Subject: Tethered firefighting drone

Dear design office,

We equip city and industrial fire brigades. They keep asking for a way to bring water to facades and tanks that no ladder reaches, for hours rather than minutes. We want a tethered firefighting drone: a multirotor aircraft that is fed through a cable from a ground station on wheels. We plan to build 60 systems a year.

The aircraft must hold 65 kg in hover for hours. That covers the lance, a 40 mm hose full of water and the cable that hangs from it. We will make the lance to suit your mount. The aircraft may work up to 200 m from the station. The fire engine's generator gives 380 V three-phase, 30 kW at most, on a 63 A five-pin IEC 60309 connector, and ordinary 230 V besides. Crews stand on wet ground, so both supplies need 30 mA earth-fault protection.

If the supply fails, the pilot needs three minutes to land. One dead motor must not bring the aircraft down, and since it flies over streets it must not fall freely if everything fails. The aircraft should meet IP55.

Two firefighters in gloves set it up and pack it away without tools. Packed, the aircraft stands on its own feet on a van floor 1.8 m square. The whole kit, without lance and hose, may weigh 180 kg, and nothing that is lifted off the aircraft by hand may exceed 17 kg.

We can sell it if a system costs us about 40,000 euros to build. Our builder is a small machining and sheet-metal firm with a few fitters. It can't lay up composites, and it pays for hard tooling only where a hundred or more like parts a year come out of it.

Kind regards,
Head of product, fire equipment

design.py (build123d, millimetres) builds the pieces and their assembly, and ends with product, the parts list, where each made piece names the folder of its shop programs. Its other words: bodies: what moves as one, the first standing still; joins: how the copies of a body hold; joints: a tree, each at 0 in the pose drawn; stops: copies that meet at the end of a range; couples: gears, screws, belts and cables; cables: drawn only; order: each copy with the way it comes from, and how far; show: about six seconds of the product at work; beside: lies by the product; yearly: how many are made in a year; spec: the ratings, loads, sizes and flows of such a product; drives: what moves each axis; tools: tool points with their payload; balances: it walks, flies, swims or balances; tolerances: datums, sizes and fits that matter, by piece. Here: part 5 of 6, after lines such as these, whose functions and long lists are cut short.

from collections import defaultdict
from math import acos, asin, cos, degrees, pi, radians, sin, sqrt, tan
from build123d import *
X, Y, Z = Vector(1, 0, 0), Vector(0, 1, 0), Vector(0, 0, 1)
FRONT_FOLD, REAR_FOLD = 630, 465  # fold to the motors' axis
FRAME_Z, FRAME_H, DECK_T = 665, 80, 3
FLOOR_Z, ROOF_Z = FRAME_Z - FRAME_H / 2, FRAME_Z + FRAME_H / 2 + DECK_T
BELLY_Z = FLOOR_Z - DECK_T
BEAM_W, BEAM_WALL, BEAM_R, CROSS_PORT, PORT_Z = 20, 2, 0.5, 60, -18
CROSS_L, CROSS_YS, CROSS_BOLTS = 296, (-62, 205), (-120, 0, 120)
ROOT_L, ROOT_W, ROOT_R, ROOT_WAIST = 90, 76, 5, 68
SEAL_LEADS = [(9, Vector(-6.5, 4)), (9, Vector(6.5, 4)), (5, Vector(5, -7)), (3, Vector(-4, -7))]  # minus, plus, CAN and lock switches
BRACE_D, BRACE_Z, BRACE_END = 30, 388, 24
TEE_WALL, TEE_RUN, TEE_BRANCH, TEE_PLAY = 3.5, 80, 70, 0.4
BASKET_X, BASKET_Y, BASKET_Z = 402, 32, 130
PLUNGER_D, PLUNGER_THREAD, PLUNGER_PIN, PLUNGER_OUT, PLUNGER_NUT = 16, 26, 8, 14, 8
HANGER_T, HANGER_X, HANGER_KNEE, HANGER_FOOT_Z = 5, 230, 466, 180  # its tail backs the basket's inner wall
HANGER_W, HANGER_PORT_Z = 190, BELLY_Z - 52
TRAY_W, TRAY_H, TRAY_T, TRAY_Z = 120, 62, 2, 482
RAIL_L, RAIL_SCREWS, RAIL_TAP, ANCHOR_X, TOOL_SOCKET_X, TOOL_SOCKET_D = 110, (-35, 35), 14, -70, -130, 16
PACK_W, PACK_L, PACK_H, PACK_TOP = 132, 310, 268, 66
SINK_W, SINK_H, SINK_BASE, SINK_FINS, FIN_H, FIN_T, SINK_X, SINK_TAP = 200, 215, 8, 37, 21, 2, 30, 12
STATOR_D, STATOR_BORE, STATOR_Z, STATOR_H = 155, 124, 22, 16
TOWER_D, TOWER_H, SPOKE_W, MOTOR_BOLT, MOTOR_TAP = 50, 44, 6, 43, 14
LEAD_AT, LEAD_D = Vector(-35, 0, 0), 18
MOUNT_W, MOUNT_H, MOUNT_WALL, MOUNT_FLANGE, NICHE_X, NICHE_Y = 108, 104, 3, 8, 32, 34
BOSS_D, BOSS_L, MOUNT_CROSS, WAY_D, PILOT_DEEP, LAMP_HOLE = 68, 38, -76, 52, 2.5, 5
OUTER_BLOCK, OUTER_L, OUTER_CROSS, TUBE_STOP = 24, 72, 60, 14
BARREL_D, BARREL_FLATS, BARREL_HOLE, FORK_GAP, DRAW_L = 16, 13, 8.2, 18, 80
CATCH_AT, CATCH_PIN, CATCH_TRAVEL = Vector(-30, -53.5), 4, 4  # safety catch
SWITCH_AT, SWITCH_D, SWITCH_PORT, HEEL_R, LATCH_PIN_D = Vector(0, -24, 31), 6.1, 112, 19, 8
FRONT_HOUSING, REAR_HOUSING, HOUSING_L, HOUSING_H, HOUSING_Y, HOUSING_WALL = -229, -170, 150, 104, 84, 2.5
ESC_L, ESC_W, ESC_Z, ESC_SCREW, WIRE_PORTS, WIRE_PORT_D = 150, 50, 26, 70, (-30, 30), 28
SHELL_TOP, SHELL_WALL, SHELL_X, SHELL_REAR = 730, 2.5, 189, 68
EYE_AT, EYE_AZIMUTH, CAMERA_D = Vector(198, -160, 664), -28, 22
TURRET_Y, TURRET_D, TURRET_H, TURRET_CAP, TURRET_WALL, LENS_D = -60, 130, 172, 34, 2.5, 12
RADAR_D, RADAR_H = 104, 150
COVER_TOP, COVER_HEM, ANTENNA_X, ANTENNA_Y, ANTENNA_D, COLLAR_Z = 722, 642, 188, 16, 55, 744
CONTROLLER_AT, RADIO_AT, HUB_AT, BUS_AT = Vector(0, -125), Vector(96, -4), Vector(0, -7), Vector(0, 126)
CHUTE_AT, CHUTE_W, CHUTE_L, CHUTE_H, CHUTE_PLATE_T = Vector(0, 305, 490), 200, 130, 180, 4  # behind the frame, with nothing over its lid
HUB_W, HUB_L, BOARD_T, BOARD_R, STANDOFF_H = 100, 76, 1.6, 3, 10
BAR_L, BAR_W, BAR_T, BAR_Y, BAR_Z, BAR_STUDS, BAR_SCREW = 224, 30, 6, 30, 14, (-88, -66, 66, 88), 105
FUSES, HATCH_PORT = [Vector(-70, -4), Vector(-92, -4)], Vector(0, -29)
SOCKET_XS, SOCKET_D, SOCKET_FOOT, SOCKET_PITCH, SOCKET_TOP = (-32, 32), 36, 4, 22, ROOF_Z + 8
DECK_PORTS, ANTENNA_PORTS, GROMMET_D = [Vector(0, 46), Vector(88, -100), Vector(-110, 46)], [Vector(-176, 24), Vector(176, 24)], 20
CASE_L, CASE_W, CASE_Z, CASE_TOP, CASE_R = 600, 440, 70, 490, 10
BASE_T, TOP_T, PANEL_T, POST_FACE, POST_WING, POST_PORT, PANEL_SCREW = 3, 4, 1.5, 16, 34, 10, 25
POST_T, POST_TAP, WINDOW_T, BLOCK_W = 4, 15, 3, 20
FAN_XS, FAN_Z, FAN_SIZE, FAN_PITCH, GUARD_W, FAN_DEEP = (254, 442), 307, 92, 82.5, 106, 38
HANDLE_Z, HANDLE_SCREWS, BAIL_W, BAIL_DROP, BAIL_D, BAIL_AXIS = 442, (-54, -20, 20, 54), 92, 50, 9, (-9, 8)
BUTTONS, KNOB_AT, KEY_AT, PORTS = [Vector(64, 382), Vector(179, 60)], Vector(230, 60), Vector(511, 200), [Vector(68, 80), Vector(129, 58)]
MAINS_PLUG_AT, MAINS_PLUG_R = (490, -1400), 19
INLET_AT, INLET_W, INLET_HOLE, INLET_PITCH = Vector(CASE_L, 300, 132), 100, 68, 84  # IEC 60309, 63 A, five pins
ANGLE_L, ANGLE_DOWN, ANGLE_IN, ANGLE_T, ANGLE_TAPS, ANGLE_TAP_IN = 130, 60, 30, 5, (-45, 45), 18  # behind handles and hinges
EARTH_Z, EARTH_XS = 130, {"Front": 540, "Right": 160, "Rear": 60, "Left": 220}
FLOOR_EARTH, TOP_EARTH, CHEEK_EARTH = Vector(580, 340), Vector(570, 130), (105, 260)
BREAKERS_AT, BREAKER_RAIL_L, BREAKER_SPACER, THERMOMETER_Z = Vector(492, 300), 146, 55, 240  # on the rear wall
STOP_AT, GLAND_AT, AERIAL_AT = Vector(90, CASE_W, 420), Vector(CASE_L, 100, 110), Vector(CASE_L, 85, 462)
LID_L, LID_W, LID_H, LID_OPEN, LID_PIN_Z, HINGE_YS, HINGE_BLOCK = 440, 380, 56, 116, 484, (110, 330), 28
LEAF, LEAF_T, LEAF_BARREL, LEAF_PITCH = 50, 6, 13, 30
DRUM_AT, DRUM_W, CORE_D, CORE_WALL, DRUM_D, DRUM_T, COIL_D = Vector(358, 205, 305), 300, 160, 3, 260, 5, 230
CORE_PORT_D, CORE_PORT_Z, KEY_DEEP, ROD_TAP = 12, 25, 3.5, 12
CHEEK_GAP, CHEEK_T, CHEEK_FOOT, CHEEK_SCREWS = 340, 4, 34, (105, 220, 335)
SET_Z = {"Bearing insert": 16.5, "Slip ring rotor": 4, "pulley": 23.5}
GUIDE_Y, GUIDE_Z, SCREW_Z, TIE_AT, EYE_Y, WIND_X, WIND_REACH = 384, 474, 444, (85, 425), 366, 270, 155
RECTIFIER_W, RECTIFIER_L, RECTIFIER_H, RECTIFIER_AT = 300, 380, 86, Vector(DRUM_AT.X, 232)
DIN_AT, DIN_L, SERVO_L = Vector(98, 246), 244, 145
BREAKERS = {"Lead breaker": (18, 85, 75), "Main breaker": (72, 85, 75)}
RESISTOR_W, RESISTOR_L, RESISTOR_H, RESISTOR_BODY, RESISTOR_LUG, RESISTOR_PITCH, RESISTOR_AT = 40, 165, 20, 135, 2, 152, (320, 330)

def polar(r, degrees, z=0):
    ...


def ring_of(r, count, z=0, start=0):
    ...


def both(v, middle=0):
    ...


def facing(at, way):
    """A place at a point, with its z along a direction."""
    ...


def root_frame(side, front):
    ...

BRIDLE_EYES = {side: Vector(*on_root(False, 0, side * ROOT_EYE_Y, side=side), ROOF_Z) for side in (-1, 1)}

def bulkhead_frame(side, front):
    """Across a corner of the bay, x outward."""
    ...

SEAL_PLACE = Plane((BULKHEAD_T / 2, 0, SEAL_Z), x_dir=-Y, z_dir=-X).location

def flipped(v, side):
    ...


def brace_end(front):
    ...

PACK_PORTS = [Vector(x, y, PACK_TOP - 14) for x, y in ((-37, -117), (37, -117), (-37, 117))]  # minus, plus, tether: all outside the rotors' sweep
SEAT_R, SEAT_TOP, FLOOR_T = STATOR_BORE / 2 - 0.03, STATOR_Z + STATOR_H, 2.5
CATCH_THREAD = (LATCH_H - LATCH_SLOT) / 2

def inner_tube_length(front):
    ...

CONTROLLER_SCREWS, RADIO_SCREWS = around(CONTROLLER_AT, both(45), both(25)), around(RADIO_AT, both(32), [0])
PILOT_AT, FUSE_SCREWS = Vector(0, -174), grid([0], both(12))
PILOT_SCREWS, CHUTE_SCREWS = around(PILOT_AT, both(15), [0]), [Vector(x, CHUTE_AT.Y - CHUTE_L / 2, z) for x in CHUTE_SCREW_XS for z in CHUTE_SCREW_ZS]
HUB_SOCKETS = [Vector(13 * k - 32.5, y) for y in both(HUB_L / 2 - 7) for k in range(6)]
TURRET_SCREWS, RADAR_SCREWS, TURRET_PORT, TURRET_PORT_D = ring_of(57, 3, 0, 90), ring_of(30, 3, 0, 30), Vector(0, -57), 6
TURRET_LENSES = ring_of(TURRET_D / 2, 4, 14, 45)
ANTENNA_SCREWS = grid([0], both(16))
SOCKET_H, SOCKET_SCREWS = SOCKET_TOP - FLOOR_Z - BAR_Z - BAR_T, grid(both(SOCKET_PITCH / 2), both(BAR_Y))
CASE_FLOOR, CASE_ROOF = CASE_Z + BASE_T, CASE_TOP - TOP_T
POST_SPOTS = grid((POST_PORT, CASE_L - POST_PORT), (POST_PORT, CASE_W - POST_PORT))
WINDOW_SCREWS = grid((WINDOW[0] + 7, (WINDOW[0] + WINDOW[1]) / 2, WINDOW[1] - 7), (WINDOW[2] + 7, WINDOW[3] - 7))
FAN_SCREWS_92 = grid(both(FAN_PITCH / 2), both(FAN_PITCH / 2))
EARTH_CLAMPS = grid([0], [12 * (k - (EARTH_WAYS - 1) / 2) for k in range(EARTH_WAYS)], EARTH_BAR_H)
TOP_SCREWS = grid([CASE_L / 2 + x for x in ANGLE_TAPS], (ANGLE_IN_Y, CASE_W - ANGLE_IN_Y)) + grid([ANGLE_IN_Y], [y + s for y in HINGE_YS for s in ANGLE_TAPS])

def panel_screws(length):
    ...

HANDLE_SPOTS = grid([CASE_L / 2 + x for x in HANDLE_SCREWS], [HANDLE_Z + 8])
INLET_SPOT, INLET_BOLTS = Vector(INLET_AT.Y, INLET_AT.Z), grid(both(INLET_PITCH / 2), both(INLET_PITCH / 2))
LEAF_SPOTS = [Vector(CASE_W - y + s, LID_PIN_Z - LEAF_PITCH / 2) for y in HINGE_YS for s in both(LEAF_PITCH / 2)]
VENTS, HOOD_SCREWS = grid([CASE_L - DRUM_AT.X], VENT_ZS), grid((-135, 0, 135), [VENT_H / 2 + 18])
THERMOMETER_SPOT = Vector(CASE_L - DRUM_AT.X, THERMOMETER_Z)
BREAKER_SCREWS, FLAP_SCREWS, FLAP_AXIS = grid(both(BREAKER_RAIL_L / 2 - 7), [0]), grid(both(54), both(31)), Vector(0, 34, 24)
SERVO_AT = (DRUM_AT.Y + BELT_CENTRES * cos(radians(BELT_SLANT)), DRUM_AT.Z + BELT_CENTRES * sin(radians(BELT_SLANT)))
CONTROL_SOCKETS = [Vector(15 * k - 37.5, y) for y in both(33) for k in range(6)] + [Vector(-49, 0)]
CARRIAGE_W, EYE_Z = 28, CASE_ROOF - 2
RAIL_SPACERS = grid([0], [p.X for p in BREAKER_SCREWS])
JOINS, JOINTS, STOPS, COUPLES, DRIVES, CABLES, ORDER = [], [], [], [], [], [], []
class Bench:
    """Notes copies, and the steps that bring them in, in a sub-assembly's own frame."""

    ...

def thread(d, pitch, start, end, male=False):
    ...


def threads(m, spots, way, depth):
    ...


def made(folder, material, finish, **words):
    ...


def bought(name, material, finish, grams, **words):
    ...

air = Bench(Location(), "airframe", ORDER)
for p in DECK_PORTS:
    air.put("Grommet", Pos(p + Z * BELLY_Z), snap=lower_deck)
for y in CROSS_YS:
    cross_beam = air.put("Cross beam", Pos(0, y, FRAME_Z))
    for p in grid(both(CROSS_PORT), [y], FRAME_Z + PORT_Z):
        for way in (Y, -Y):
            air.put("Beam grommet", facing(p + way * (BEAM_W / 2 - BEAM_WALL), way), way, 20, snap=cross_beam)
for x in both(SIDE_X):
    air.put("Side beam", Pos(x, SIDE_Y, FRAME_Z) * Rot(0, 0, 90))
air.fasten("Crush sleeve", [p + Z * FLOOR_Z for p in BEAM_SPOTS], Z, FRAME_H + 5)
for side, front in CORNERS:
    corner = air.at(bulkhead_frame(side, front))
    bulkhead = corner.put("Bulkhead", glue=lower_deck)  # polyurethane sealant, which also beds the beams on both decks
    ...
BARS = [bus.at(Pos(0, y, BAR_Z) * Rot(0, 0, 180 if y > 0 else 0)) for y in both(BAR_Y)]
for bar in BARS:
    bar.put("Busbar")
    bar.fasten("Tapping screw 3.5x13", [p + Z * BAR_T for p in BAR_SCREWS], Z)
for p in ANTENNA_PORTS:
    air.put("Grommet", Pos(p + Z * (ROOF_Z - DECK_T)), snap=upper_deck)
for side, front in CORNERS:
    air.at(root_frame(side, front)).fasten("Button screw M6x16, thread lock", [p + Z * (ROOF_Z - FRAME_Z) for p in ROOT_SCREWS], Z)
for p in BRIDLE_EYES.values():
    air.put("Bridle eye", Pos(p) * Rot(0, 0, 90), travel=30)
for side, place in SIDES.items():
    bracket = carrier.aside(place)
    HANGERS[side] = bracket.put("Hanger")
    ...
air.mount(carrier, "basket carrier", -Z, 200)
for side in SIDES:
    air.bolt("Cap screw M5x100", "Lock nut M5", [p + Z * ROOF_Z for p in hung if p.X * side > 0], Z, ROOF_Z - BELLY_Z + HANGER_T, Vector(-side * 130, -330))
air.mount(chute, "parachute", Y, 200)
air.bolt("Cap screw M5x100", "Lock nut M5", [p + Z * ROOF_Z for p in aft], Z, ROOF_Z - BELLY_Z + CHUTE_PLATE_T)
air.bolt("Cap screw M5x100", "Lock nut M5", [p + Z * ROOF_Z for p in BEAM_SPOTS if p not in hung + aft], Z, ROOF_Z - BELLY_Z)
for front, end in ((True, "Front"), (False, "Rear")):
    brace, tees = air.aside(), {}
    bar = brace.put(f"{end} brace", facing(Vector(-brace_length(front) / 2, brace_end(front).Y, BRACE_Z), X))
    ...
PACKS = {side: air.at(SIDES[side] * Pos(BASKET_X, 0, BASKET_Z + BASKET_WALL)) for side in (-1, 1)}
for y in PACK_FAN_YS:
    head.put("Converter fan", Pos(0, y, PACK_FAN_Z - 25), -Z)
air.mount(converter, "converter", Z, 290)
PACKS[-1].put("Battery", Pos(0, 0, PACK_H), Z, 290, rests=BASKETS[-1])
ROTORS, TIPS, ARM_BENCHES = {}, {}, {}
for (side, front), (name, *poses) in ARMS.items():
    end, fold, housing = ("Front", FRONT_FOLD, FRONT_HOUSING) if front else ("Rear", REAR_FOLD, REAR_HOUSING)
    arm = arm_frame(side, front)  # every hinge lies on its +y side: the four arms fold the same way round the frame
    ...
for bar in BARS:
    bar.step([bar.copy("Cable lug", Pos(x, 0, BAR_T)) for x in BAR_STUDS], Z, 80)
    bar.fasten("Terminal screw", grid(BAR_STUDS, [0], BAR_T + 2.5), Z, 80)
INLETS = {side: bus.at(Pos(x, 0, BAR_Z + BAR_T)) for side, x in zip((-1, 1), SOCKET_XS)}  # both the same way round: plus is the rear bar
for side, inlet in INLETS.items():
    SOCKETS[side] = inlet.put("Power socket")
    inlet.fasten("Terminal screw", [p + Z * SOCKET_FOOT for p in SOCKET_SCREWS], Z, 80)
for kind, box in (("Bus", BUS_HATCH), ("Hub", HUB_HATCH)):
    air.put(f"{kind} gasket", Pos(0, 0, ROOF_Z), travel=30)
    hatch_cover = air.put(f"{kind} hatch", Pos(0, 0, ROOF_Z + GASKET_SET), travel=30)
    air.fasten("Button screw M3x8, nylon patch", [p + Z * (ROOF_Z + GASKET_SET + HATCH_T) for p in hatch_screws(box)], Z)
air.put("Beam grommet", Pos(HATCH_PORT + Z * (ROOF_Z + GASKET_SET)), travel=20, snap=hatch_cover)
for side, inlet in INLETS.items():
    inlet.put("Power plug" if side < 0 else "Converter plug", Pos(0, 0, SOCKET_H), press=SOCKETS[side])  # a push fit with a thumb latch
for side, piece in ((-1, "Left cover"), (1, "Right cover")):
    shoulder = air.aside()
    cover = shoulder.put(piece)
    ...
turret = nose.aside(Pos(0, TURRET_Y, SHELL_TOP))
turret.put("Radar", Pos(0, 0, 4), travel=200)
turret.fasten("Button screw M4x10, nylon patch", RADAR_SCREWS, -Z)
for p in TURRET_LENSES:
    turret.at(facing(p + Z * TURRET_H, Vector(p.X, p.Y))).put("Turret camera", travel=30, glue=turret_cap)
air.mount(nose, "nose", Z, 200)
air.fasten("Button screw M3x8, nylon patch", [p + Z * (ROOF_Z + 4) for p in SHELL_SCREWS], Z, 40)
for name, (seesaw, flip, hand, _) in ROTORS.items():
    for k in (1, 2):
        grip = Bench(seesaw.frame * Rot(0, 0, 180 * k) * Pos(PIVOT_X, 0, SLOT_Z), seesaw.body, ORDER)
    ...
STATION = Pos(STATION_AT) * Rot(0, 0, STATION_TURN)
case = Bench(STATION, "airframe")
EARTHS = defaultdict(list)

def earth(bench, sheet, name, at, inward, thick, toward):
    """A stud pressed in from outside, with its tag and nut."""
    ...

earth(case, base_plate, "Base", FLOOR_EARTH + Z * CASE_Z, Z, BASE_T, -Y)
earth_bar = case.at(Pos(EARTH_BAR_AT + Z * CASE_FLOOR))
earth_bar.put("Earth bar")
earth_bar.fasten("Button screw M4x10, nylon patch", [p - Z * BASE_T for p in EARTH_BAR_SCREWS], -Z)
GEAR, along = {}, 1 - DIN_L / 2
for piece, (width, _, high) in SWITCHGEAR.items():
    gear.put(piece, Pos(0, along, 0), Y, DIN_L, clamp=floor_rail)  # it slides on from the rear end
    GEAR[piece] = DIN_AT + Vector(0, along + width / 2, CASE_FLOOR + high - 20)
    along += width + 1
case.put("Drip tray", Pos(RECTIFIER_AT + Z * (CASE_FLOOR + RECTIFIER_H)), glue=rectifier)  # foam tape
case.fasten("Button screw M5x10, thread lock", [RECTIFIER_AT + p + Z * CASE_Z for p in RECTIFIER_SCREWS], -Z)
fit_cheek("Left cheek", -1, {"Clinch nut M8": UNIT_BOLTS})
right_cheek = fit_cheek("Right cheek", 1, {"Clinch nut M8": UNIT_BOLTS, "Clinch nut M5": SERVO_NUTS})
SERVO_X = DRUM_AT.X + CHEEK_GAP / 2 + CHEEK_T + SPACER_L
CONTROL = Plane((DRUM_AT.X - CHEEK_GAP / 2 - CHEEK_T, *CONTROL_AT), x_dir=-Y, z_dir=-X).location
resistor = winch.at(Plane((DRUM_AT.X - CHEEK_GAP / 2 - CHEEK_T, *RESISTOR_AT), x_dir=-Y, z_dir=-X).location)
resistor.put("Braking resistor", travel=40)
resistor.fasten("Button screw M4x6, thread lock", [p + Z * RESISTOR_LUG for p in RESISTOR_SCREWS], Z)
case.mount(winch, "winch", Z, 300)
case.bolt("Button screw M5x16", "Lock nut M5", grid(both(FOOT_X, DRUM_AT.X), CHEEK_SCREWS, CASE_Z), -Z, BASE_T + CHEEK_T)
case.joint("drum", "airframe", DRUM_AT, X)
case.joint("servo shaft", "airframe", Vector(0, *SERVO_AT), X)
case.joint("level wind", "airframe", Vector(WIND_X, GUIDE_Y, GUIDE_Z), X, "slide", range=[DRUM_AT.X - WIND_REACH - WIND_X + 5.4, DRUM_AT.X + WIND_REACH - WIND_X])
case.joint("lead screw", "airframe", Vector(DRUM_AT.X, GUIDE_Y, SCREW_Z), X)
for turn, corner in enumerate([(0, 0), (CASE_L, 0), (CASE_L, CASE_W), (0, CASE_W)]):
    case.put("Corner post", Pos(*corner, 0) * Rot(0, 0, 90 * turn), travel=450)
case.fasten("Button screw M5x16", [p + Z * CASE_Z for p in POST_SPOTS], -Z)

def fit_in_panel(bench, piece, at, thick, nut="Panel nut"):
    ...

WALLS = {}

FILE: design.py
for turn, (wall, corner, length) in enumerate([("Front", (0, 0), CASE_L), ("Right", (CASE_L, 0), CASE_W), ("Rear", (CASE_L, CASE_W), CASE_L), ("Left", (0, CASE_W), CASE_W)]):
    WALLS[wall] = face = case.aside(Pos(*corner, 0) * Rot(0, 0, 90 * turn) * Rot(90, 0, 0))
    earth(face, face.put(f"{wall} panel"), wall, Vector(EARTH_XS[wall], EARTH_Z), -Z, PANEL_T, -Y)
    for x in {"Right": [], "Left": [CASE_W - y for y in HINGE_YS]}.get(wall, [CASE_L / 2]):
        face.put("Wall angle", Pos(x, CASE_ROOF, -PANEL_T) * Rot(180, 0, 0), -Z)
    if length == CASE_L:
        grip, bail = face.at(Pos(CASE_L / 2, HANDLE_Z, 0)), f"{wall.lower()} handle"
        handle = [grip.copy("Handle plate"), grip.copy("Handle bail", body=bail)]
        grip.step(handle, Z, 30)
        face.bolt("Button screw M4x16", "Lock nut M4", [p + Z * 2 for p in HANDLE_SPOTS], Z, PANEL_T + ANGLE_T + 2)
        grip.joint(bail, "airframe", Vector(0, *BAIL_AXIS), -X, range=[0, 90], holds_by="hand")
        STOPS.append({"joint": bail, "at": 90, "between": handle[::-1]})
    if wall == "Front":
        for x in FAN_XS:
            face.put("Case fan", Pos(x, FAN_Z, -PANEL_T - FAN_DEEP), -Z)
            face.put("Fan guard", Pos(x, FAN_Z, 0))
            face.fasten("Fan screw", [p + Vector(x, FAN_Z, 10) for p in FAN_SCREWS_92], Z)
    elif wall == "Rear":
        fit_in_panel(face, "Stop button", Vector(CASE_L - STOP_AT.X, STOP_AT.Z), PANEL_T)
        fit_in_panel(face, "Coil thermometer", THERMOMETER_SPOT, PANEL_T)
        for at in VENTS:
            face.put("Rain hood", Pos(at))
            face.bolt("Button screw M4x10", "Lock nut M4", [at + p + Z * PANEL_T for p in HOOD_SCREWS], Z, 2 * PANEL_T)
        opening = face.at(Pos(BREAKERS_AT))
        breakers, along = opening.aside(Plane(-Z * (PANEL_T + BREAKER_SPACER + 1), x_dir=-Y, z_dir=Z).location), -45.5
        wall_rail = breakers.put("Breaker rail")
        for piece, (width, *_) in BREAKERS.items():
            breakers.put(piece, Pos(0, along, 0), Y, BREAKER_RAIL_L, clamp=wall_rail)
            GEAR[piece] = BREAKERS_AT + Vector(along + width / 2, 0, -30)
            along += width + 1
        breakers.fasten("Rail spacer", [p + Z for p in RAIL_SPACERS], Z)
        breakers.fasten("Button screw M4x6, thread lock", RAIL_SPACERS, -Z)
        opening.mount(breakers, "breakers", -Z, 40)
        opening.fasten("Button screw M4x6, thread lock", BREAKER_SCREWS, Z)
        flap = [opening.copy("Breaker window"), opening.copy("Breaker flap", body="breaker flap")]
        opening.step(flap, Z, 30)
        opening.bolt("Button screw M4x10", "Lock nut M4", [p + Z * 3 for p in FLAP_SCREWS], Z, PANEL_T + 3)
        opening.joint("breaker flap", "airframe", FLAP_AXIS, -X, range=[0, 90], holds_by=flap)
        STOPS.extend({"joint": "breaker flap", "at": at, "between": flap[::-1]} for at in (0, 90))
    elif wall == "Right":
        fit_in_panel(face, "Mains gland", Vector(GLAND_AT.Y, GLAND_AT.Z), PANEL_T, "Gland nut")
        fit_in_panel(face, "Bluetooth aerial", Vector(AERIAL_AT.Y, AERIAL_AT.Z), PANEL_T)
        face.put("Mains inlet", Pos(INLET_SPOT))
        face.bolt("Button screw M5x16", "Lock nut M5", [INLET_SPOT + p + Z * 6 for p in INLET_BOLTS], Z, PANEL_T + 6)
    else:
        SWUNG = Pos(-HINGE_BLOCK - LEAF_BARREL / 2, 0, LID_PIN_Z) * Rot(0, -LID_OPEN, 0) * Pos(HINGE_BLOCK + LEAF_BARREL / 2, 0, -LID_PIN_Z)
        shut, opened = Bench(STATION, "airframe", face.steps), Bench(STATION * SWUNG, "lid", face.steps)
        for y in HINGE_YS:
            leaf_place = Plane((-HINGE_BLOCK, y, LID_PIN_Z), x_dir=Z, z_dir=-X).location
            shut.put("Hinge block", leaf_place * Pos(-LEAF_PITCH / 2, 0, -HINGE_BLOCK), -X)
            leaves = [shut.copy("Fixed leaf", leaf_place), opened.copy("Moving leaf", leaf_place)]
            shut.step(leaves, -X, 30)
        face.fasten("Cap screw M5x40, thread lock", [p - Z * (PANEL_T + ANGLE_T) for p in LEAF_SPOTS], -Z, 50)
    outside = case.at(Pos(*corner, 0) * Rot(0, 0, 90 * turn) * Rot(90, 0, 0))
    outside.mount(face, f"{wall.lower()} wall", Z, 80)
    outside.fasten("Button screw M4x6, thread lock", panel_screws(length), Z)

desk = case.aside(Pos(0, 0, CASE_TOP))
top_plate = desk.put("Top plate", Pos(0, 0, -TOP_T))
earth(desk, top_plate, "Top", TOP_EARTH, -Z, TOP_T, Y)
desk.put("Touch screen", glue=top_plate)
desk.put("Window")
desk.put("Window frame", Pos(0, 0, WINDOW_T))
desk.fasten("Button screw M4x10, nylon patch", [p + Z * (WINDOW_T + PANEL_T) for p in WINDOW_SCREWS], Z)
for piece, spots in (("Push button", BUTTONS), ("Tension knob", [KNOB_AT]), ("Key switch", [KEY_AT]), ("Data socket", PORTS)):
    for at in spots:
        fit_in_panel(desk, piece, at, TOP_T)
case.mount(desk, "top", Z, 80)
case.fasten("Sunk screw M5x16", [p + Z * CASE_TOP for p in POST_SPOTS], Z)
case.fasten("Sunk screw M5x10, thread lock", [p + Z * CASE_TOP for p in TOP_SCREWS], Z)
opened = case.at(SWUNG, "lid")
lid = opened.put("Station lid", Pos(LID_L / 2 - HINGE_BLOCK, CASE_W / 2, CASE_TOP + LID_H) * Rot(180, 0, 0), X)
opened.fasten("Button screw M5x8, thread lock", [Vector(PANEL_T - HINGE_BLOCK, y + s, LID_PIN_Z + LEAF_PITCH / 2) for y in HINGE_YS for s in both(LEAF_PITCH / 2)], X, 20, -Z * 80)
case.joint("lid", "airframe", Vector(-HINGE_BLOCK - LEAF_BARREL / 2, CASE_W / 2, LID_PIN_Z), -Y, range=[-LID_OPEN, 0], holds_by=leaves)
STOPS.append({"joint": "lid", "at": -LID_OPEN, "between": [lid, top_plate]})
PLUG_AT, PLUG_WAY = Vector(200, 88, CASE_TOP + 14), polar(1, 172)
case.put("Tether plug", facing(PLUG_AT, PLUG_WAY), rests=top_plate)
air.mount(case, "ground station", -Y, 1500)
air.put("Mains plug", Plane(Vector(*MAINS_PLUG_AT, MAINS_PLUG_R), x_dir=X, z_dir=-Y).location, -Y)

# Aircraft cables
HUB_TOP = HUB_AT + Z * (FLOOR_Z + STANDOFF_H + BOARD_T + 7)
LANE_Z, SLACK_R, SLACK_END, WIRE_Z = ROOF_Z - 17, 19, -115, FRAME_Z + PORT_Z


def hub_plug(k):
    return air.via(HUB_TOP + HUB_SOCKETS[k], Z)


def lug(pole, x):
    return BARS[pole].via(Vector(-x if pole else x, 14, BAR_T + 19), Z)


def backward(via):
    return [*via[:2], [-v for v in via[2]]]


for k, (corner, (name, hinge, outer, lit)) in enumerate(ARM_BENCHES.items()):
    side, front = corner
    fold, housing = (FRONT_FOLD, FRONT_HOUSING) if front else (REAR_FOLD, REAR_HOUSING)
    mouth, (feed, port) = -inner_tube_length(front) - TUBE_STOP, (housing + x for x in WIRE_PORTS)
    seal, plug = air.at(bulkhead_frame(side, front) * SEAL_PLACE), hub_plug((0, 5, 6, 11)[k])
    through = [[seal.via(at + Z * 9, -Z), seal.via(at - Z * 4, -Z)] for _, at in SEAL_LEADS]

    def along_arm(angle):
        """Over the root's pin; two loose turns in the inner tube give the 80 that folding draws out; then past the cross bolts, on the hinge's side."""
        def spot(x, turned_by):
            p = polar(SLACK_R, angle + turned_by)
            return Vector(x, p.X, p.Y)

        step = (SLACK_END - mouth - 10) / 9
        turns = [hinge.via(spot(mouth + 10 + n * step, 90 - 90 * n), spot(step * 2 / pi, -90 * n)) for n in range(1, 9)]
        beyond = Bench(hinge.frame, outer.body)
        return [hinge.via(spot(mouth - 6, 90), X), *turns, hinge.via(spot(SLACK_END + 25, 0), X), beyond.via(spot(100, 0), X), outer.via((feed - 50, -6, 0.25 * angle), X)]

    for pole, colour in enumerate(("black", "red")):
        z, x = 12 * pole - 6, side * BAR_STUDS[-1 if front else -2]
        way = [(side * (100 + 12 * pole), 62, LANE_Z)] if front else []
        air.wire(9, colour, lug(pole, x), *way, *through[pole], *along_arm(44 * pole - 22), outer.via((feed, 30, z), Y), outer.via((feed, HOUSING_Y - 22, z * 2.5), Y))
    way = [] if front else [air.via((side * 84, 62, LANE_Z - 8), Vector(side, 1))]
    air.wire(5, "grey", plug, *way, *through[2], *along_arm(58), outer.via((feed - 9, 30, 0), Y), outer.via((feed - 9, HOUSING_Y - 22, 8), Y))
    # The switch in the stop face and the one under the lever's tongue lie in series
    entry = hinge.via(SWITCH_AT * 0.74 - X * SWITCH_PORT, -SWITCH_AT - X * 20)
    hinge.wire(3, "grey", hinge.via(CATCH_AT - Z * 30, -Z), hinge.via((-52, -48, -44), -X), hinge.via((-90, -32, -28)), hinge.via((-99, -37, 0), Z), hinge.via((-102, -33, 27)), entry)
    hinge.wire(3, "grey", hinge.via(SWITCH_AT - X * 25.5, -X), hinge.via(SWITCH_AT - X * 85, -X), entry,
               hinge.via((-150, 0, 0), -X), hinge.via((mouth + 19, 0, 7), -X), *map(backward, [plug, *way, *through[3]][::-1]))
    outer.wire(3, "grey", outer.via((port + 10, HOUSING_Y - 22, 8), -Y), outer.via((port + 10, 30, 0), -Y), outer.via((port + 40, 0, 21), X), outer.via((-MOUNT_W / 2, 0, 21), X),
               lit.via((MOTOR_BOLT, 14, 0), Y), lit.via((MOTOR_BOLT, NICHE_Y, 0), Y))
    for x, d, colour in ((-12, 7, "black"), (-2, 7, "red"), (8, 3, "grey")):  # both poles and CAN go on from one controller to the other
        outer.wire(d, colour, outer.via((housing + x, HOUSING_Y - 22, -23), -Y), outer.via((housing + x, HOUSING_Y - 45, 0), Z), outer.via((housing + x, HOUSING_Y - 22, 23), Y))
    for level, z in (("upper", side), ("lower", -side)):
        foot = ROTORS[f"{name} {level} rotor"][3]
        for u, v, _ in ring_of(4.4, 3, 0, 90):  # three phases
            outer.wire(7.5, "black", outer.via((port + u, HOUSING_Y - 22, (15 + v) * z), -Y), outer.via((port + u, 30, (5.5 + v) * z), -Y), outer.via((port + 40, u, (12 + v) * z), X),
                       outer.via((MOUNT_CROSS, u, (12 + v) * z), X), foot.via(LEAD_AT + Vector(-v, u * z), Z - X * 0.15), foot.via((-SEAT_R - 6, 1.5 * u * z, STATOR_Z - 8), -X))


def front_port(side, x, z):
    """Forward through the front beam."""
    return [air.via((side * CROSS_PORT + x, CROSS_YS[0] + s * (BEAM_W / 2 + 3), WIRE_Z + z), -Y) for s in (1, -1)]


def at_controller(side, y, z=18):
    return air.via(CONTROLLER_AT + Vector(side * 55, y, FLOOR_Z + z), -X * side)


def at_radio(x, y):
    return air.via(RADIO_AT + Vector(x, y, FLOOR_Z + 24), -Z)


# Radio and flight controller each have their own fuse and supply from the busbars
air.wire(3, "black", lug(0, BAR_STUDS[2]), (76, 60, LANE_Z - 14), at_radio(-22, 12))
air.wire(3, "black", lug(0, BAR_STUDS[1]), (-58, 50, LANE_Z - 14), *front_port(-1, 4, 2), at_controller(-1, 4))
for fuse in FUSES:
    air.wire(3, "red", lug(1, BAR_STUDS[1]), (fuse.X, 70, LANE_Z - 8), air.via(fuse + Vector(0, 19, FLOOR_Z + 8), -Y))
air.wire(3, "red", air.via(FUSES[0] + Vector(0, -19, FLOOR_Z + 8), -Y), (-62, -40, FLOOR_Z + 40), (0, -20, LANE_Z - 12), at_radio(-22, -12))
air.wire(3, "red", air.via(FUSES[1] + Vector(0, -19, FLOOR_Z + 8), -Y), *front_port(-1, -4, -2), at_controller(-1, 4, 12))
for side, inlet in INLETS.items():  # down the frame's sides to the packs' front ends, clear of the rotors
    def loop(shift):
        return [air.via((side * 170, BUS_AT.Y + shift - 4, ROOF_Z + 29), X * side), *(flipped(Vector(p), side) + Y * shift for p in ((252, 108, 715), (300, 50, 620)))]

    for pole, y in enumerate(both(9.5)):
        port = PACK_PORTS[pole] if side > 0 else Vector(-PACK_PORTS[pole].X, -PACK_PORTS[pole].Y, PACK_PORTS[pole].Z)
        air.wire(17, "black", inlet.via((side * 50, y, SOCKET_H + 20), X * side), *loop(y), PACKS[side].via(port + Z * (PACK_H + 8 + 8 * side), -Z))
    if side < 0:  # the battery reports over CAN, through its plug
        air.wire(4, "grey", hub_plug(7), (-28, 70, LANE_Z - 12), inlet.via((0, -SOCKET_D / 2, 28), Y))
        air.wire(4, "grey", inlet.via((-50, 0, SOCKET_H + 29), -X), *loop(-21), PACKS[side].via(Vector(37, 90, PACK_H + PACK_PORTS[0].Z), -Z))
air.wire(8, "black", air.via((-ANCHOR_X, BASKET_Y, TRAY_Z + 16), Z), air.via((HANGER_X, BASKET_Y, HANGER_PORT_Z), X), (335, 96, 550), PACKS[1].via(PACK_PORTS[2] + Z * (PACK_H + 16), -Z))
air.wire(5, "grey", hub_plug(1), (-62, 20, LANE_Z - 18), air.via(DECK_PORTS[2] + Z * FLOOR_Z, -Z), air.via((TOOL_SOCKET_X, BASKET_Y, TRAY_Z + 14), -Z))
for side, eye in BRIDLE_EYES.items():  # the parachute's bridle: two legs, each spliced into an eye bolt
    air.wire(6, "#c8b050", air.via(CHUTE_AT + Vector(side * CHUTE_W / 2, -30, CHUTE_H - 12), X * side), (side * 140, eye.Y + 20, COVER_TOP - 10), air.via(eye + Vector(side * 5, 0, 23), X * side))
for turn in (0, 180):
    inside = PACKS[1].at(Rot(0, 0, turn))
    for port, d, colour, z in zip(PACK_PORTS, (9, 9, 5), ("black", "red", "orange"), (56, 40, 40)):
        way = (1 if port.Y > 0 else -1) * (1 - turn // 90)
        inside.wire(d, colour, PACKS[1].via(port + Z * (PACK_H - 14), -Z), PACKS[1].via((port.X, port.Y, PACK_H), -Z), inside.via((44, way * 132, PACK_H - z - 12)), inside.via((48, way * 76, SINK_H - z), -Y * way))
    inside.wire(3, "black", inside.via((30, 70, PACK_H - 12), X), inside.via((50, 50, SINK_H - 22), -Z))
lamp_at = Vector(0, brace_end(True).Y, BRACE_Z + BRACE_D / 2 + 4)
air.wire(11, "#f07a2a", hub_plug(3), air.via(DECK_PORTS[0] + Z * FLOOR_Z, -Z), (0, -60, 585), (-6, -135, 530), air.via(lamp_at, -Z))
air.wire(3, "black", air.via(lamp_at + Vector(-18, -8, -3), -X), (-150, lamp_at.Y - 8, lamp_at.Z - 4), air.via((TEE_BRANCH - brace_end(True).X, lamp_at.Y - 8, lamp_at.Z - 4), -X))  # the lamp's safety cord
air.wire(5, "grey", hub_plug(2), (-40, -14, LANE_Z - 24), *front_port(-1, -2.5, 3), at_controller(-1, -2))
air.wire(4, "grey", hub_plug(4), (50, -22, LANE_Z - 16), at_radio(-30, 0))
air.wire(3, "grey", hub_plug(10), (10, 70, LANE_Z - 8), air.via((0, BUS_AT.Y + 20, LANE_Z - 8), Y), (42, 180, FRAME_Z), *(air.via((CROSS_PORT, y, WIRE_Z), Y) for y in (CROSS_YS[1] - 12, CHUTE_AT.Y - CHUTE_L / 2)))
air.wire(3, "grey", backward(at_controller(1, 20, 10)), air.via(DECK_PORTS[1] + Z * FLOOR_Z, -Z), air.via(PILOT_AT + Vector(24, 14, BELLY_Z - 25), -X))
air.wire(4, "#3060b0", air.via(RADIO_AT + Vector(-33, -28, FLOOR_Z + 16), -Y), *front_port(1, 2, -3.5), at_controller(1, 2, 14))  # Ethernet: commands, video and telemetry
for k, x in enumerate(both(2)):  # coax to the link's two aerials
    air.wire(3, "black", air.via(RADIO_AT + Vector(x - 28, -28, FLOOR_Z + 19), -Y), *front_port(1, x + 2, 1), air.via(DECK_PORTS[1] + Vector(x, -4, FLOOR_Z), -Z), air.via(PILOT_AT + Vector(24, 4, BELLY_Z - 34 - 5 * k), -X))
air.wire(4, "grey", hub_plug(8), (-2, 0, LANE_Z - 4), air.via(HATCH_PORT + Z * (ROOF_Z + 3), Z - Y), air.via((0, TURRET_Y + 4, SHELL_TOP + 4), Z - Y))
for p in TURRET_LENSES:
    lane = TURRET_PORT + Vector(p.X, p.Y) / 45
    turret.wire(2, "grey", turret.via(p * 0.75 + Z * TURRET_H + Z * 3.5, -Vector(p.X, p.Y)), p * 0.3 + Vector(0, -12, TURRET_H), turret.via(lane * 0.93 + Z * (RADAR_H - 5), -Z), turret.via(lane + Z * 20, -Z),
                turret.via(lane - Z * 8, -Z), air.via(CONTROLLER_AT + Vector(p.X / 12, 8 + p.Y / 12, FLOOR_Z + 33), -Z))
for side in (-1, 1):
    eye = flipped(polar(1, EYE_AZIMUTH), side)
    air.wire(3, "grey", air.via(flipped(EYE_AT, side) - eye * 22, -eye), air.via(flipped(EYE_AT, side) - eye * 75, -eye), air.via(CONTROLLER_AT + Vector(side * 55, -10, FLOOR_Z + 16), -X * side))
    port, lane = ANTENNA_PORTS[side > 0] + Z * ROOF_Z, (side * 92, -14, LANE_Z - 20)
    air.wire(3, "black", air.via((side * ANTENNA_X, ANTENNA_Y, COLLAR_Z - 4), -Z), air.via(port + Vector(0, -2, 3), -Z), air.via(port + Vector(0, -2, -7), -Z), lane, *front_port(side, -2.5 * side, -3), at_controller(side, 10, 22))
    corner = air.at(root_frame(side, False))
    air.wire(2, "grey", corner.via((20, -side * (ROOT_W / 2 + 7), 26), Y * side), corner.via((20, -side * (ROOT_W / 2 + 2), 38), Z), corner.via((18, -side * 28, 50)), (side * 192, 170, ROOF_Z + 7),
             air.via((side * 178, 50, ROOF_Z + 9), -Y), air.via(port + Vector(0, 3, 3), -Z), air.via(port + Vector(0, 3, -7), -Z), lane, *front_port(side, -side, 5), at_controller(side, 14, 22))

# Station cables
via = case.via


def terminal(unit, side, y=0):
    return via(GEAR[unit] + Vector(side * 33, y), Z)


def link(d, colour, one, other, side):
    case.wire(d, colour, terminal(one, side), (GEAR[one] + GEAR[other]) / 2 + Vector(side * 33, 0, 62), backward(terminal(other, side)))


def control_plug(k):
    return case.at(CONTROL).via(CONTROL_SOCKETS[k] + Z * (STANDOFF_H + BOARD_T + 7), Z)


def breaker(unit, way):
    """Its upper (1) or lower (-1) terminals."""
    return WALLS["Rear"].via(GEAR[unit] + Y * way * BREAKERS[unit][1] / 2, Y * way)


def earthed(d, way, *route):
    case.wire(d, GREEN_YELLOW, *route, earth_bar.via(EARTH_CLAMPS[way], -Z))


front_way = [(548, 62, 160), (470, 56, 190), (200, 56, 190), (50, 90, 225), (24, 250, 330), (110, 365, 390)]
air.wire(12, "#f0802a", air.via((*MAINS_PLUG_AT, MAINS_PLUG_R), Y), (475, -1322, 8), (437, -1119, 6), (385, -950, 6), (415, -865, 14), (452, -890, 72), via(GLAND_AT + X * 30, -X), via(GLAND_AT - X * 10, -X),
         *map(via, front_way), backward(breaker("Lead breaker", 1)))
case.wire(18, "black", via(INLET_AT - X * 28, -X), (548, 250, 138), (550, 150, 150), (536, 64, 206), (470, 60, 214), (200, 60, 214), (75, 110, 255), (48, 250, 345), (66, 352, 392), backward(breaker("Main breaker", 1)))
GREEN_YELLOW, behind = "#7ab030", CASE_W - 10  # each earth lead has a clamp of its own, on the bar or on the rail's terminal; the tags' seats are masked from the coating
earthed(3, 0, via(GLAND_AT - X * 10, -X), (574, 108, 116))
earthed(5, 1, EARTHS["Front"][0], (560, 40, 96), (566, 100, 118))
earthed(5, 2, EARTHS["Right cheek"][0], (548, 125, 170))
earthed(5, 3, EARTHS["Right"][0], (590, 160, 96))
earthed(5, 4, EARTHS["Top"][0], (588, 160, 420), (586, 172, 160))
earthed(6, 5, via((RECTIFIER_AT.X + RECTIFIER_W / 2, 180, 140), X), (555, 184, 134))
earthed(6, 6, via(INLET_AT - X * 28 - Z * 18, -X), (556, 250, 122))
earthed(6, 7, terminal("Earth terminal", -1), (30, 165, 135), via((28, 350, 100), Y), via((90, behind, 94), X), via((520, behind, 94), X), (566, 370, 96), (566, 250, 112))
earthed(5, 8, EARTHS["Rear"][0], (560, 396, 100), (560, 262, 106))
earthed(5, 9, EARTHS["Base"][0], (580, 270, 102))
for k, (start, *way) in enumerate([(EARTHS["Left"][0], (22, 190, 112), (50, 150, 150)), (EARTHS["Left cheek"][0], (160, 120, 190)), (terminal("Winch drive", 1, -12), (140, 230, 240), (138, 138, 185)),
                                   (terminal("Control supply", 1, -10), (138, 180, 222), (134, 136, 180))]):
    case.wire(4, GREEN_YELLOW, start, *way, backward(terminal("Earth terminal", 1, 5 * k - 7.5)))
case.wire(12, "black", breaker("Main breaker", -1), (70, 385, 222), (50, 280, 232), backward(terminal("Mains contactor", -1)))
case.wire(4, "black", breaker("Lead breaker", -1), (110, 385, 232), (72, 290, 238), backward(terminal("Control supply", -1)))
case.wire(4, "black", breaker("Lead breaker", -1), (140, 385, 232), (134, 250, 236), backward(terminal("Mains contactor", 1, 12)))
link(4, "black", "Mains contactor", "Winch drive", -1)
link(6, "orange", "Tether fuse", "Tether contactor", -1)
RECTIFIER_END = RECTIFIER_AT.X - RECTIFIER_W / 2
case.wire(12, "black", terminal("Mains contactor", 1), (160, 176, 188), via((RECTIFIER_END, 176, 135), X))
case.wire(6, "orange", via((RECTIFIER_END, 250, 138), -X), (165, 250, 170), backward(terminal("Tether fuse", 1)))
case.wire(6, "orange", terminal("Tether contactor", 1), (128, 275, 230), via((125, DRUM_AT.Y + 35, DRUM_AT.Z), -Y))
case.wire(3, "grey", via((135, DRUM_AT.Y + 35, DRUM_AT.Z), Y), (150, 280, 235), (172, 284, 160), via((RECTIFIER_END, 286, 140), X))  # the tether's pilot pair
case.wire(6, "black", terminal("Winch drive", 1), (150, 300, 225), via((186, 285, 200), X), (290, 350, 195), via((SERVO_X - SERVO_L, *SERVO_AT), X))
for y in both(12):
    case.wire(3, "white", resistor.via((-y, -RESISTOR_BODY / 2, RESISTOR_H / 2 + 2), -Y), (152, GEAR["Winch drive"].Y + y / 3, 236), backward(terminal("Winch drive", 1, 14 + y / 3)))
lead = Bench(STATION, "drum")
lead.wire(5.5, "#6c7074", lead.via(DRUM_AT + Vector(-248, 0, 9), X), lead.via(DRUM_AT - X * 222, X), lead.via(DRUM_AT - X * 152, X), lead.via(DRUM_AT + Vector(CORE_PORT_Z - DRUM_W / 2, 0, CORE_D / 2), Z))
guide = Bench(STATION, "level wind")
case.wire(5.5, "#6c7074", via(DRUM_AT + Vector(WIND_X - DRUM_AT.X, COIL_D / 2 - 6, -36), Y * 0.3 + Z), guide.via((WIND_X, EYE_Y, EYE_Z), Z), guide.via((WIND_X + 20, EYE_Y, EYE_Z + 28), X + Z * 0.5),
          (330, 366, 526), (397, 352, 510), (455, 292, 503), (449, 179, 499), (372, 98, 494), (290, 86, 496), via(PLUG_AT, PLUG_WAY))
for k, unit in enumerate(("Control supply", "Mains contactor", "Tether contactor", "Winch drive")):
    case.wire(3, "grey", control_plug((4, 2, 3, 1)[k]), (80 + 6 * k, 150 + 4 * k, 300), (62, GEAR[unit].Y, 255), backward(terminal(unit, -1, 10)))
case.wire(3, "grey", control_plug(0), (135, 140, 330), (150, 150, 235), (168, 225, 180), via((RECTIFIER_END, 270, 140), X))
for x in FAN_XS:
    for pole, colour in enumerate(("black", "red")):
        case.wire(2, colour, control_plug(5), (150, 55, 370 + 3 * pole), via((x + 38 + 3 * pole, FAN_DEEP - 1, FAN_Z + FAN_SIZE / 2), -Z))
case.wire(4, "grey", control_plug(6), (120, 300, 410), via((DRUM_AT.X - CHEEK_GAP / 2 - CHEEK_T - 50, GUIDE_Y - 21, SCREW_Z), Y))
case.wire(3, "grey", control_plug(7), via((120, 205, CASE_TOP - 30), Z))
case.wire(3, "grey", control_plug(8), (80, 300, 405), via(STOP_AT - Y * 45, Y))
case.wire(3, "grey", control_plug(12), (140, 260, 372), (160, 380, 365), via((186, behind - 3, 355), X), (290, behind - 8, 258), via((DRUM_AT.X - 11, behind - 12, THERMOMETER_Z), X))
screen_port = (100, 185, CASE_TOP - 30)
for button, port in zip(BUTTONS, PORTS):
    case.wire(3, "grey", control_plug(9), via(button + Z * (CASE_TOP - 30), Z))
    case.wire(3, "grey", via(screen_port, -Z), (105, 125, 440), via(port + Z * (CASE_TOP - 24), Z))
case.wire(3, "grey", control_plug(10), (160, 52, 425), via(KNOB_AT + Z * (CASE_TOP - 30), Z))

case.wire(3, "grey", control_plug(11), (160, 45, 440), (470, 55, 448), (500, 150, 445), via(KEY_AT + Z * (CASE_TOP - 36), Z))
case.wire(3, "grey", via(screen_port, -Z), (110, 110, 442), (160, 40, 445), (520, 45, 455), via(AERIAL_AT - X * 14, X))

ALU, SHEET, PROFILE = "aluminium 6061-T6", "aluminium 5052-H32", "aluminium 6063-T6"
ANODISED, BLACK, WHITE, STATION_BLACK, CARBON = "#1c1d1f anodised aluminium", "#1c1d1f paint", "#e4e4e2 paint", "#111214 paint", "#26272a plastic"
BLACK_PLASTIC, WHITE_PLASTIC, GREY_PLASTIC, ORANGE_PLASTIC = "#18191b plastic", "#ececea plastic", "#b4b7ba plastic", "#f07a2a plastic"
FLAKE, LINED_STEEL = "black zinc flake steel", "mild steel strip with sintered bronze and PTFE lining"
LIFT_MOTOR = "frameless brushless outrunner motor, stator 155 x 16, 60 rpm/V, 58.8 V 4 kW, sensorless"
PLUNGER = "index plunger M16x1.5, pin 8, travel 8, with rest position"
CATCH = "index plunger M8x1, pin 4, travel 4, stainless, no rest position"
TORQUE_HINGE = "torque hinge 50 x 50, left, 2.5 N m, tapped M5"
CHEST_HANDLE = "folding chest handle 130, 40 kg"
BREAKER_WINDOW = "hinged window for five modules, IP65, with gasket and snap catch"
CASTOR = "swivel castor, top plate 60 x 60, 50 x 20 rubber, 40 kg"
BRAKED_CASTOR = "swivel castor with foot brake, top plate 60 x 60, 50 x 20 rubber, 40 kg"
BEARING_UNIT = "oval flanged bearing unit KFL004, shaft 20, bolts 71 apart, set screws"
SERVO = "servo motor 60 mm, 400 W, 1.27 N m, 3000 rpm, keyed shaft 14 x 30, IP65, with holding brake and absolute encoder"
SLIP_RING = "through-bore slip ring 20 x 70, 2 x 30 A, 1000 V and 2 x 2 A, set screws"
WIND_DRIVE = "lead screw stepper motor NEMA 17 with absolute multi-turn encoder and driver, Tr8 x 8, 352 long, 24 V 2 A"
EYE_BOLT = bought("eye bolt M8, DIN 580, set with thread lock", "stainless steel 304", "stainless steel", 55, threads=[thread(8, 1.25, (0, 0, 0), (0, 0, -13), True)])


def set_thread(hub, inner, outer):
    return [thread(4, 0.7, (-outer, 0, SET_Z[hub]), (-inner, 0, SET_Z[hub]))]


def panel_thread(length):
    return thread(22, 1, (0, 0, 0), (0, 0, -length), True)


PIECES = {
    "Lower deck": made("lower_deck", ALU, ANODISED),
    "Upper deck": made("upper_deck", ALU, ANODISED),
    "Cross beam": made("cross_beam", ALU, ANODISED),
    "Side beam": made("side_beam", ALU, ANODISED),
    "Crush sleeve": made("crush_sleeve", ALU, ANODISED),
    "Root socket": made("root_socket", ALU, ANODISED),
    "Root dowel": {"bought": "ISO2338 6x12", "finish": "stainless steel"},
    "Root pin": bought("slotted spring pin ISO 8752 6 x 65, heavy duty", "stainless spring steel 301", "stainless steel", 8.5),
    "Tube collar": made("tube_collar", "PA12", BLACK_PLASTIC),
    "Bulkhead": made("bulkhead", "PA12", BLACK_PLASTIC),
    "Lead seal": bought("multi-lead sealing grommet for a 32 hole in 3 sheet", "rubber EPDM", "black rubber", 8),
    "Leg flange": made("leg_flange", ALU, ANODISED),
    "Leg sleeve": made("leg_sleeve", ALU, ANODISED),
    "Leg": made("leg", ALU, ANODISED),
    "Skid": made("skid", ALU, ANODISED),
    "Front brace": made("front_brace", ALU, ANODISED),
    "Rear brace": made("rear_brace", ALU, ANODISED),
    "Front skid tee": made("front_skid_tee", "PA12", BLACK_PLASTIC),
    "Rear skid tee": made("rear_skid_tee", "PA12", BLACK_PLASTIC),
    "Front brace tee": made("front_brace_tee", "PA12", BLACK_PLASTIC),
    "Rear brace tee": made("rear_brace_tee", "PA12", BLACK_PLASTIC),
    "Skid cap": bought("rubber ferrule for 38 tube", "rubber EPDM", "black rubber", 55),
    "Grommet": bought("membrane grommet for a 20 hole in 3 sheet, leads to 14, IP67", "rubber EPDM", "black rubber", 2),
    "Beam grommet": bought("membrane grommet for a 20 hole in 2 sheet, leads to 14, IP67", "rubber EPDM", "black rubber", 2),
    "Hanger grommet": bought("cable grommet for a 20 hole in 5 sheet, bore 14", "rubber EPDM", "black rubber", 2.5),
    "Hanger": made("hanger", SHEET, BLACK),
    "Hanger gusset": made("hanger_gusset", SHEET, BLACK),
    "Crossbeam": made("crossbeam", SHEET, BLACK),
    "Rail backing": made("rail_backing", ALU, ANODISED),
    "Lance rail": made("lance_rail", ALU, ANODISED),
    "Tether eye": EYE_BOLT,
    "Bridle eye": dict(EYE_BOLT),
    "Tether grip": bought("wedge strain-relief clamp for 4 to 7 cable, with snap hook, 1 kN", "stainless steel and PA6", BLACK_PLASTIC, 45),
    "Basket": made("basket", "PP-GF30", BLACK_PLASTIC),
    "Basket washer": bought("extra large washer ISO 7094 M5, 5.5 x 18 x 2", "mild steel", FLAKE, 3.6),
    "Pack buffer": bought("push-in rubber buffer 22 x 10.5 for an 8 hole in 3 sheet", "rubber EPDM", "black rubber", 3),
    "Plunger body": bought(PLUNGER, "zinc steel", "zinc steel", 35, threads=[thread(PLUNGER_D, 1.5, (0, 0, -1), (0, 0, -PLUNGER_THREAD), True)]),
    "Plunger pin": bought(PLUNGER, "steel pin with a PA6 knob", BLACK_PLASTIC, 35),
    "Plunger nut": {"bought": "ISO4035 M16x1.5"},
    "Tether socket": bought("circular socket, size 20, 2 x 30 A 1000 V and a bridged pilot pair, with its clip and cord grip", "PBT-GF30 V0", "#3d8fd6 plastic", 45),
    "Tool socket": bought("sealed four-pin panel socket with cap, 16 hole, with its clip", "PBT-GF30 V0", BLACK_PLASTIC, 15),
    "Battery": bought("lithium flight battery 52 V 41 Ah, its management unit with ideal diode, 40 A charge limiter and CAN", "PC-ABS", GREY_PLASTIC, 14700),
    "Converter foot": made("converter_foot", "PA12", BLACK_PLASTIC),
    "Converter shell": made("converter_shell", SHEET, "grey paint"),
    "Converter lid": made("converter_lid", "PA12", GREY_PLASTIC),
    "Output terminal": bought("sealed feed-through terminal 450 A for 95 mm2, with boot, 16 hole, with its clip", "nickel brass", BLACK_PLASTIC, 45),
    "Tether terminal": bought("sealed two-pole feed-through 1000 V 30 A with cord grip, 16 hole, with its clip", "PBT-GF30 V0", BLACK_PLASTIC, 20),
    "Heat sink": made("heat_sink", PROFILE, "aluminium"),
    "Power module": bought("potted DC converter module 1000 V to 58.8 V, 12.5 kW, fused, with overload and heat cut-outs and a 24 V fan output", "aluminium", "aluminium", 4700),
    "Converter fan": bought("sealed axial fan 60 x 60 x 25, 24 V 18 W", "PBT-GF30", BLACK_PLASTIC, 95),
    "Motor base": made("motor_base", ALU, WHITE),
    "Stator": bought(LIFT_MOTOR, "laminated steel and copper", "#6b2418 paint", 900),
    "Magnet ring": bought(LIFT_MOTOR, "steel and neodymium", "steel", 420),
    "Motor bell": made("motor_bell", ALU, WHITE),
    "Motor shaft": made("motor_shaft", "stainless steel 420", "stainless steel"),
    "Bearing outer ring": {"bought": "BEARING 6004"},
    "Bearing inner ring": {"bought": "BEARING 6004"},
    "Bearing spacer": made("bearing_spacer", ALU, "aluminium"),
    "Shaft washer": bought("ground spacer washer 20 x 26 x 2", "stainless steel 304", "stainless steel", 3.4),
    "Circlip": bought("external circlip 20 x 1.2, DIN 471", "stainless spring steel 301", "stainless steel", 1.4),
    "Upper fan ring": made("upper_fan_ring", "PA12", WHITE_PLASTIC),
    "Lower fan ring": made("lower_fan_ring", "PA12", WHITE_PLASTIC),
    "Hoop": made("hoop", ALU, ANODISED),
    "Hoop dowel": {"bought": "ISO2338 3x10", "finish": "stainless steel"},
    "Teeter pad": made("teeter_pad", "rubber EPDM", "black rubber"),
    "Blade clamp": made("blade_clamp", ALU, ANODISED),
    "Hinge pin": made("hinge_pin", "stainless steel 420", "stainless steel"),
    "E-clip": {"bought": "DIN6799 8", "finish": "stainless steel"},
    "Flanged bush": bought("flanged composite bush 10 x 12 x 12, flange 18", LINED_STEEL, "tin-plated steel", 4.2),
    "Blade CCW": made("blade_ccw", "PA6-GF30", "#34373c plastic"),
    "Blade CCW underside": made("blade_ccw_underside", "PA6-GF30", "#34373c plastic"),
    "Blade CW": made("blade_cw", "PA6-GF30", "#34373c plastic"),
    "Blade CW underside": made("blade_cw_underside", "PA6-GF30", "#34373c plastic"),
    "Blade bush": bought("plain bronze bush 10 x 16 x 12", "bronze CuSn12", "bronze", 13),
    "Blade washer": bought("composite thrust washer 10 x 20 x 1.5", LINED_STEEL, "tin-plated steel", 2.7),
    "Blade spring": bought("disc spring DIN 2093 C, 20 x 10.2 x 0.5, 254 N, free height 1.15", "stainless spring steel 301", "stainless steel", 0.9, flexible=True),
    "Blade screw, thread lock": bought("shoulder screw 10 x 25, M8, ISO 7379, 12.9", "alloy steel 12.9", FLAKE, 29.7, threads=[thread(8, 1.25, (0, 0, -2.8), (0, 0, -13), True)]),
    "Motor mount": made("motor_mount", ALU, ANODISED),
    "Arm lamp": bought("LED navigation lamp 12 V 3 W, potted", "PC", "#3a3a30 plastic", 22),
    "Inner knuckle": made("inner_knuckle", ALU, ANODISED),
    "Outer knuckle": made("outer_knuckle", ALU, ANODISED),
    "Latch lever": made("latch_lever", ALU, ANODISED),
    "Latch tongue": made("latch_tongue", ALU, ANODISED),
    "Latch barrel": made("latch_barrel", "stainless steel 420", "stainless steel"),
    "Latch spring": bought("stack of four disc springs DIN 2093 A, 16 x 8.2 x 0.9, two nested pairs, free height 4.3", "stainless spring steel 301", "stainless steel", 4.2),
    "Catch body": bought(CATCH, "stainless steel 303", "stainless steel", 7, threads=[thread(8, 1, (0, 0, -0.5), (0, 0, -CATCH_THREAD), True)]),
    "Catch pin": bought(CATCH, "steel pin with a PA6 knob", BLACK_PLASTIC, 6),
    "Jam nut": {"bought": "ISO4035 M8"},
    "Draw bolt": bought("eye bolt M8 x 80, DIN 444 LB, A2-70", "stainless steel 304", "stainless steel", 38, threads=[thread(8, 1.25, (14, 0, 0), (DRAW_L, 0, 0), True)]),
    "Latch pin": bought("slotted spring pin ISO 8752 8 x 40, heavy duty", "stainless spring steel 301", "stainless steel", 8.9),
    "Lock switch": bought("inductive proximity switch 6 x 25, 12 V, senses aluminium at 2 mm", "stainless steel 304", "stainless steel", 6),
    "Front inner tube": bought("carbon fibre tube 60 x 56 x 353, drilled", "carbon fibre", CARBON, 198),
    "Rear inner tube": bought("carbon fibre tube 60 x 56 x 416, drilled", "carbon fibre", CARBON, 234),
    "Front outer tube": bought("carbon fibre tube 60 x 56 x 562, drilled", "carbon fibre", CARBON, 314),
    "Rear outer tube": bought("carbon fibre tube 60 x 56 x 397, drilled", "carbon fibre", CARBON, 220),
    "Controller housing": made("controller_housing", "ASA", BLACK_PLASTIC),
    "Housing strap": made("housing_strap", "ASA", BLACK_PLASTIC),
    "Blade fork": made("blade_fork", "ASA", BLACK_PLASTIC),
    "Motor controller": bought("potted brushless motor controller 80 V 150 A, 300 A peak, CAN", "aluminium", "aluminium", 380),
    "Nose shell": made("nose_shell", "PA12", WHITE_PLASTIC),
    "Tie mount": bought("screw-on cable tie mount 10 x 8", "PA6", BLACK_PLASTIC, 0.6),
    "Camera pod": made("camera_pod", "PA12", "#d8d9da plastic"),
    "Left cover": made("left_cover", "PA12", WHITE_PLASTIC),
    "Right cover": made("right_cover", "PA12", WHITE_PLASTIC),
    "Radome": made("radome", "PA12", GREY_PLASTIC),
    "Turret cap": made("turret_cap", "PA12", GREY_PLASTIC),
    "Turret camera": bought("obstacle camera module 12 x 17, 5 V", "PC", BLACK_PLASTIC, 5),
    "Side camera": bought("fisheye camera module 22, 5 V", "PC", "#1d3550 plastic", 22),
    "Rear camera": bought("obstacle camera in a sealed pod, 12 V", "PC", ORANGE_PLASTIC, 25),
    "Radar": bought("rotating millimetre-wave radar, 12 V 15 W", "PC", GREY_PLASTIC, 620, threads=threads(4, RADAR_SCREWS, Z, 9)),
    "Satellite antenna": bought("RTK satellite antenna 55 x 35", "ASA", "#d2d4d6 plastic", 45, threads=threads(4, ANTENNA_SCREWS, Z, 9)),
    "Flight controller": bought("sealed flight controller with damped inertial sensors, RTK receiver, camera inputs and Ethernet, 10 W, fed from 60 V and from 12 V", "aluminium", "aluminium", 330, threads=threads(4, [p - CONTROLLER_AT for p in CONTROLLER_SCREWS], Z, 9)),
    "Radio": bought("video and control link unit 8 W, Ethernet, two aerial sockets, with a supply from 60 V to 12 V 8 A", "aluminium", "aluminium", 170, threads=threads(4, [p - RADIO_AT for p in RADIO_SCREWS], Z, 9)),
    "Pilot camera": bought("pilot camera with tilt head and link aerials, 12 V", "PC", "#8d9094 plastic", 150, threads=threads(4, [p - PILOT_AT for p in PILOT_SCREWS], -Z, 9)),
    "Parachute": bought("parachute canister for 175 kg, canopy 26 m2, with launcher, its own attitude sensor and backup cell", "PC-ABS", "#9a9da1 plastic", 3200, threads=threads(4, [p - CHUTE_AT for p in CHUTE_SCREWS], Y, 9)),
    "Chute plate": made("chute_plate", SHEET, ANODISED),
    "Hub board": made("hub_board", "FR4", "green"),
    "Bus carrier": made("bus_carrier", "PA12", BLACK_PLASTIC),
    "Busbar": made("busbar", "copper", "tin"),
    "Bus hatch": made("bus_hatch", ALU, ANODISED),
    "Bus gasket": made("bus_gasket", "rubber EPDM", "black rubber"),
    "Hub hatch": made("hub_hatch", ALU, ANODISED),
    "Hub gasket": made("hub_gasket", "rubber EPDM", "black rubber"),
    "Avionics fuse": bought("sealed fuse holder with blade fuse 5 A, 80 V", "PA6 V0", BLACK_PLASTIC, 18, threads=threads(4, FUSE_SCREWS, Z, 9)),
    "Cable lug": bought("crimp lug 25 to 35 mm2, M6", "copper", "tin", 14),
    "Terminal screw": bought("socket screw M6 x 12 with captive conical washer, DIN 6900-5", "zinc steel", "zinc steel", 6.5, threads=[thread(6, 1, (0, 0, 0), (0, 0, -10.5), True)]),
    "Power socket": bought("two-pole busbar socket 500 A, 60 V, with CAN pins and O-ring, keyed", "PBT-GF30 V0", BLACK_PLASTIC, 190),
    "Power plug": bought("two-pole angled plug 500 A, 60 V, for 95 mm2, with CAN pins, keyed, latching, outlet to the left", "PBT-GF30 V0", ORANGE_PLASTIC, 150),
    "Converter plug": bought("two-pole angled plug 500 A, 60 V, for 95 mm2, with CAN pins, keyed, latching, outlet to the right", "PBT-GF30 V0", ORANGE_PLASTIC, 150),
    "Work lamp": bought("LED work lamp 12 V 30 W with tube clamp", "aluminium", "black paint", 260),
    "Base plate": made("base_plate", ALU, STATION_BLACK),
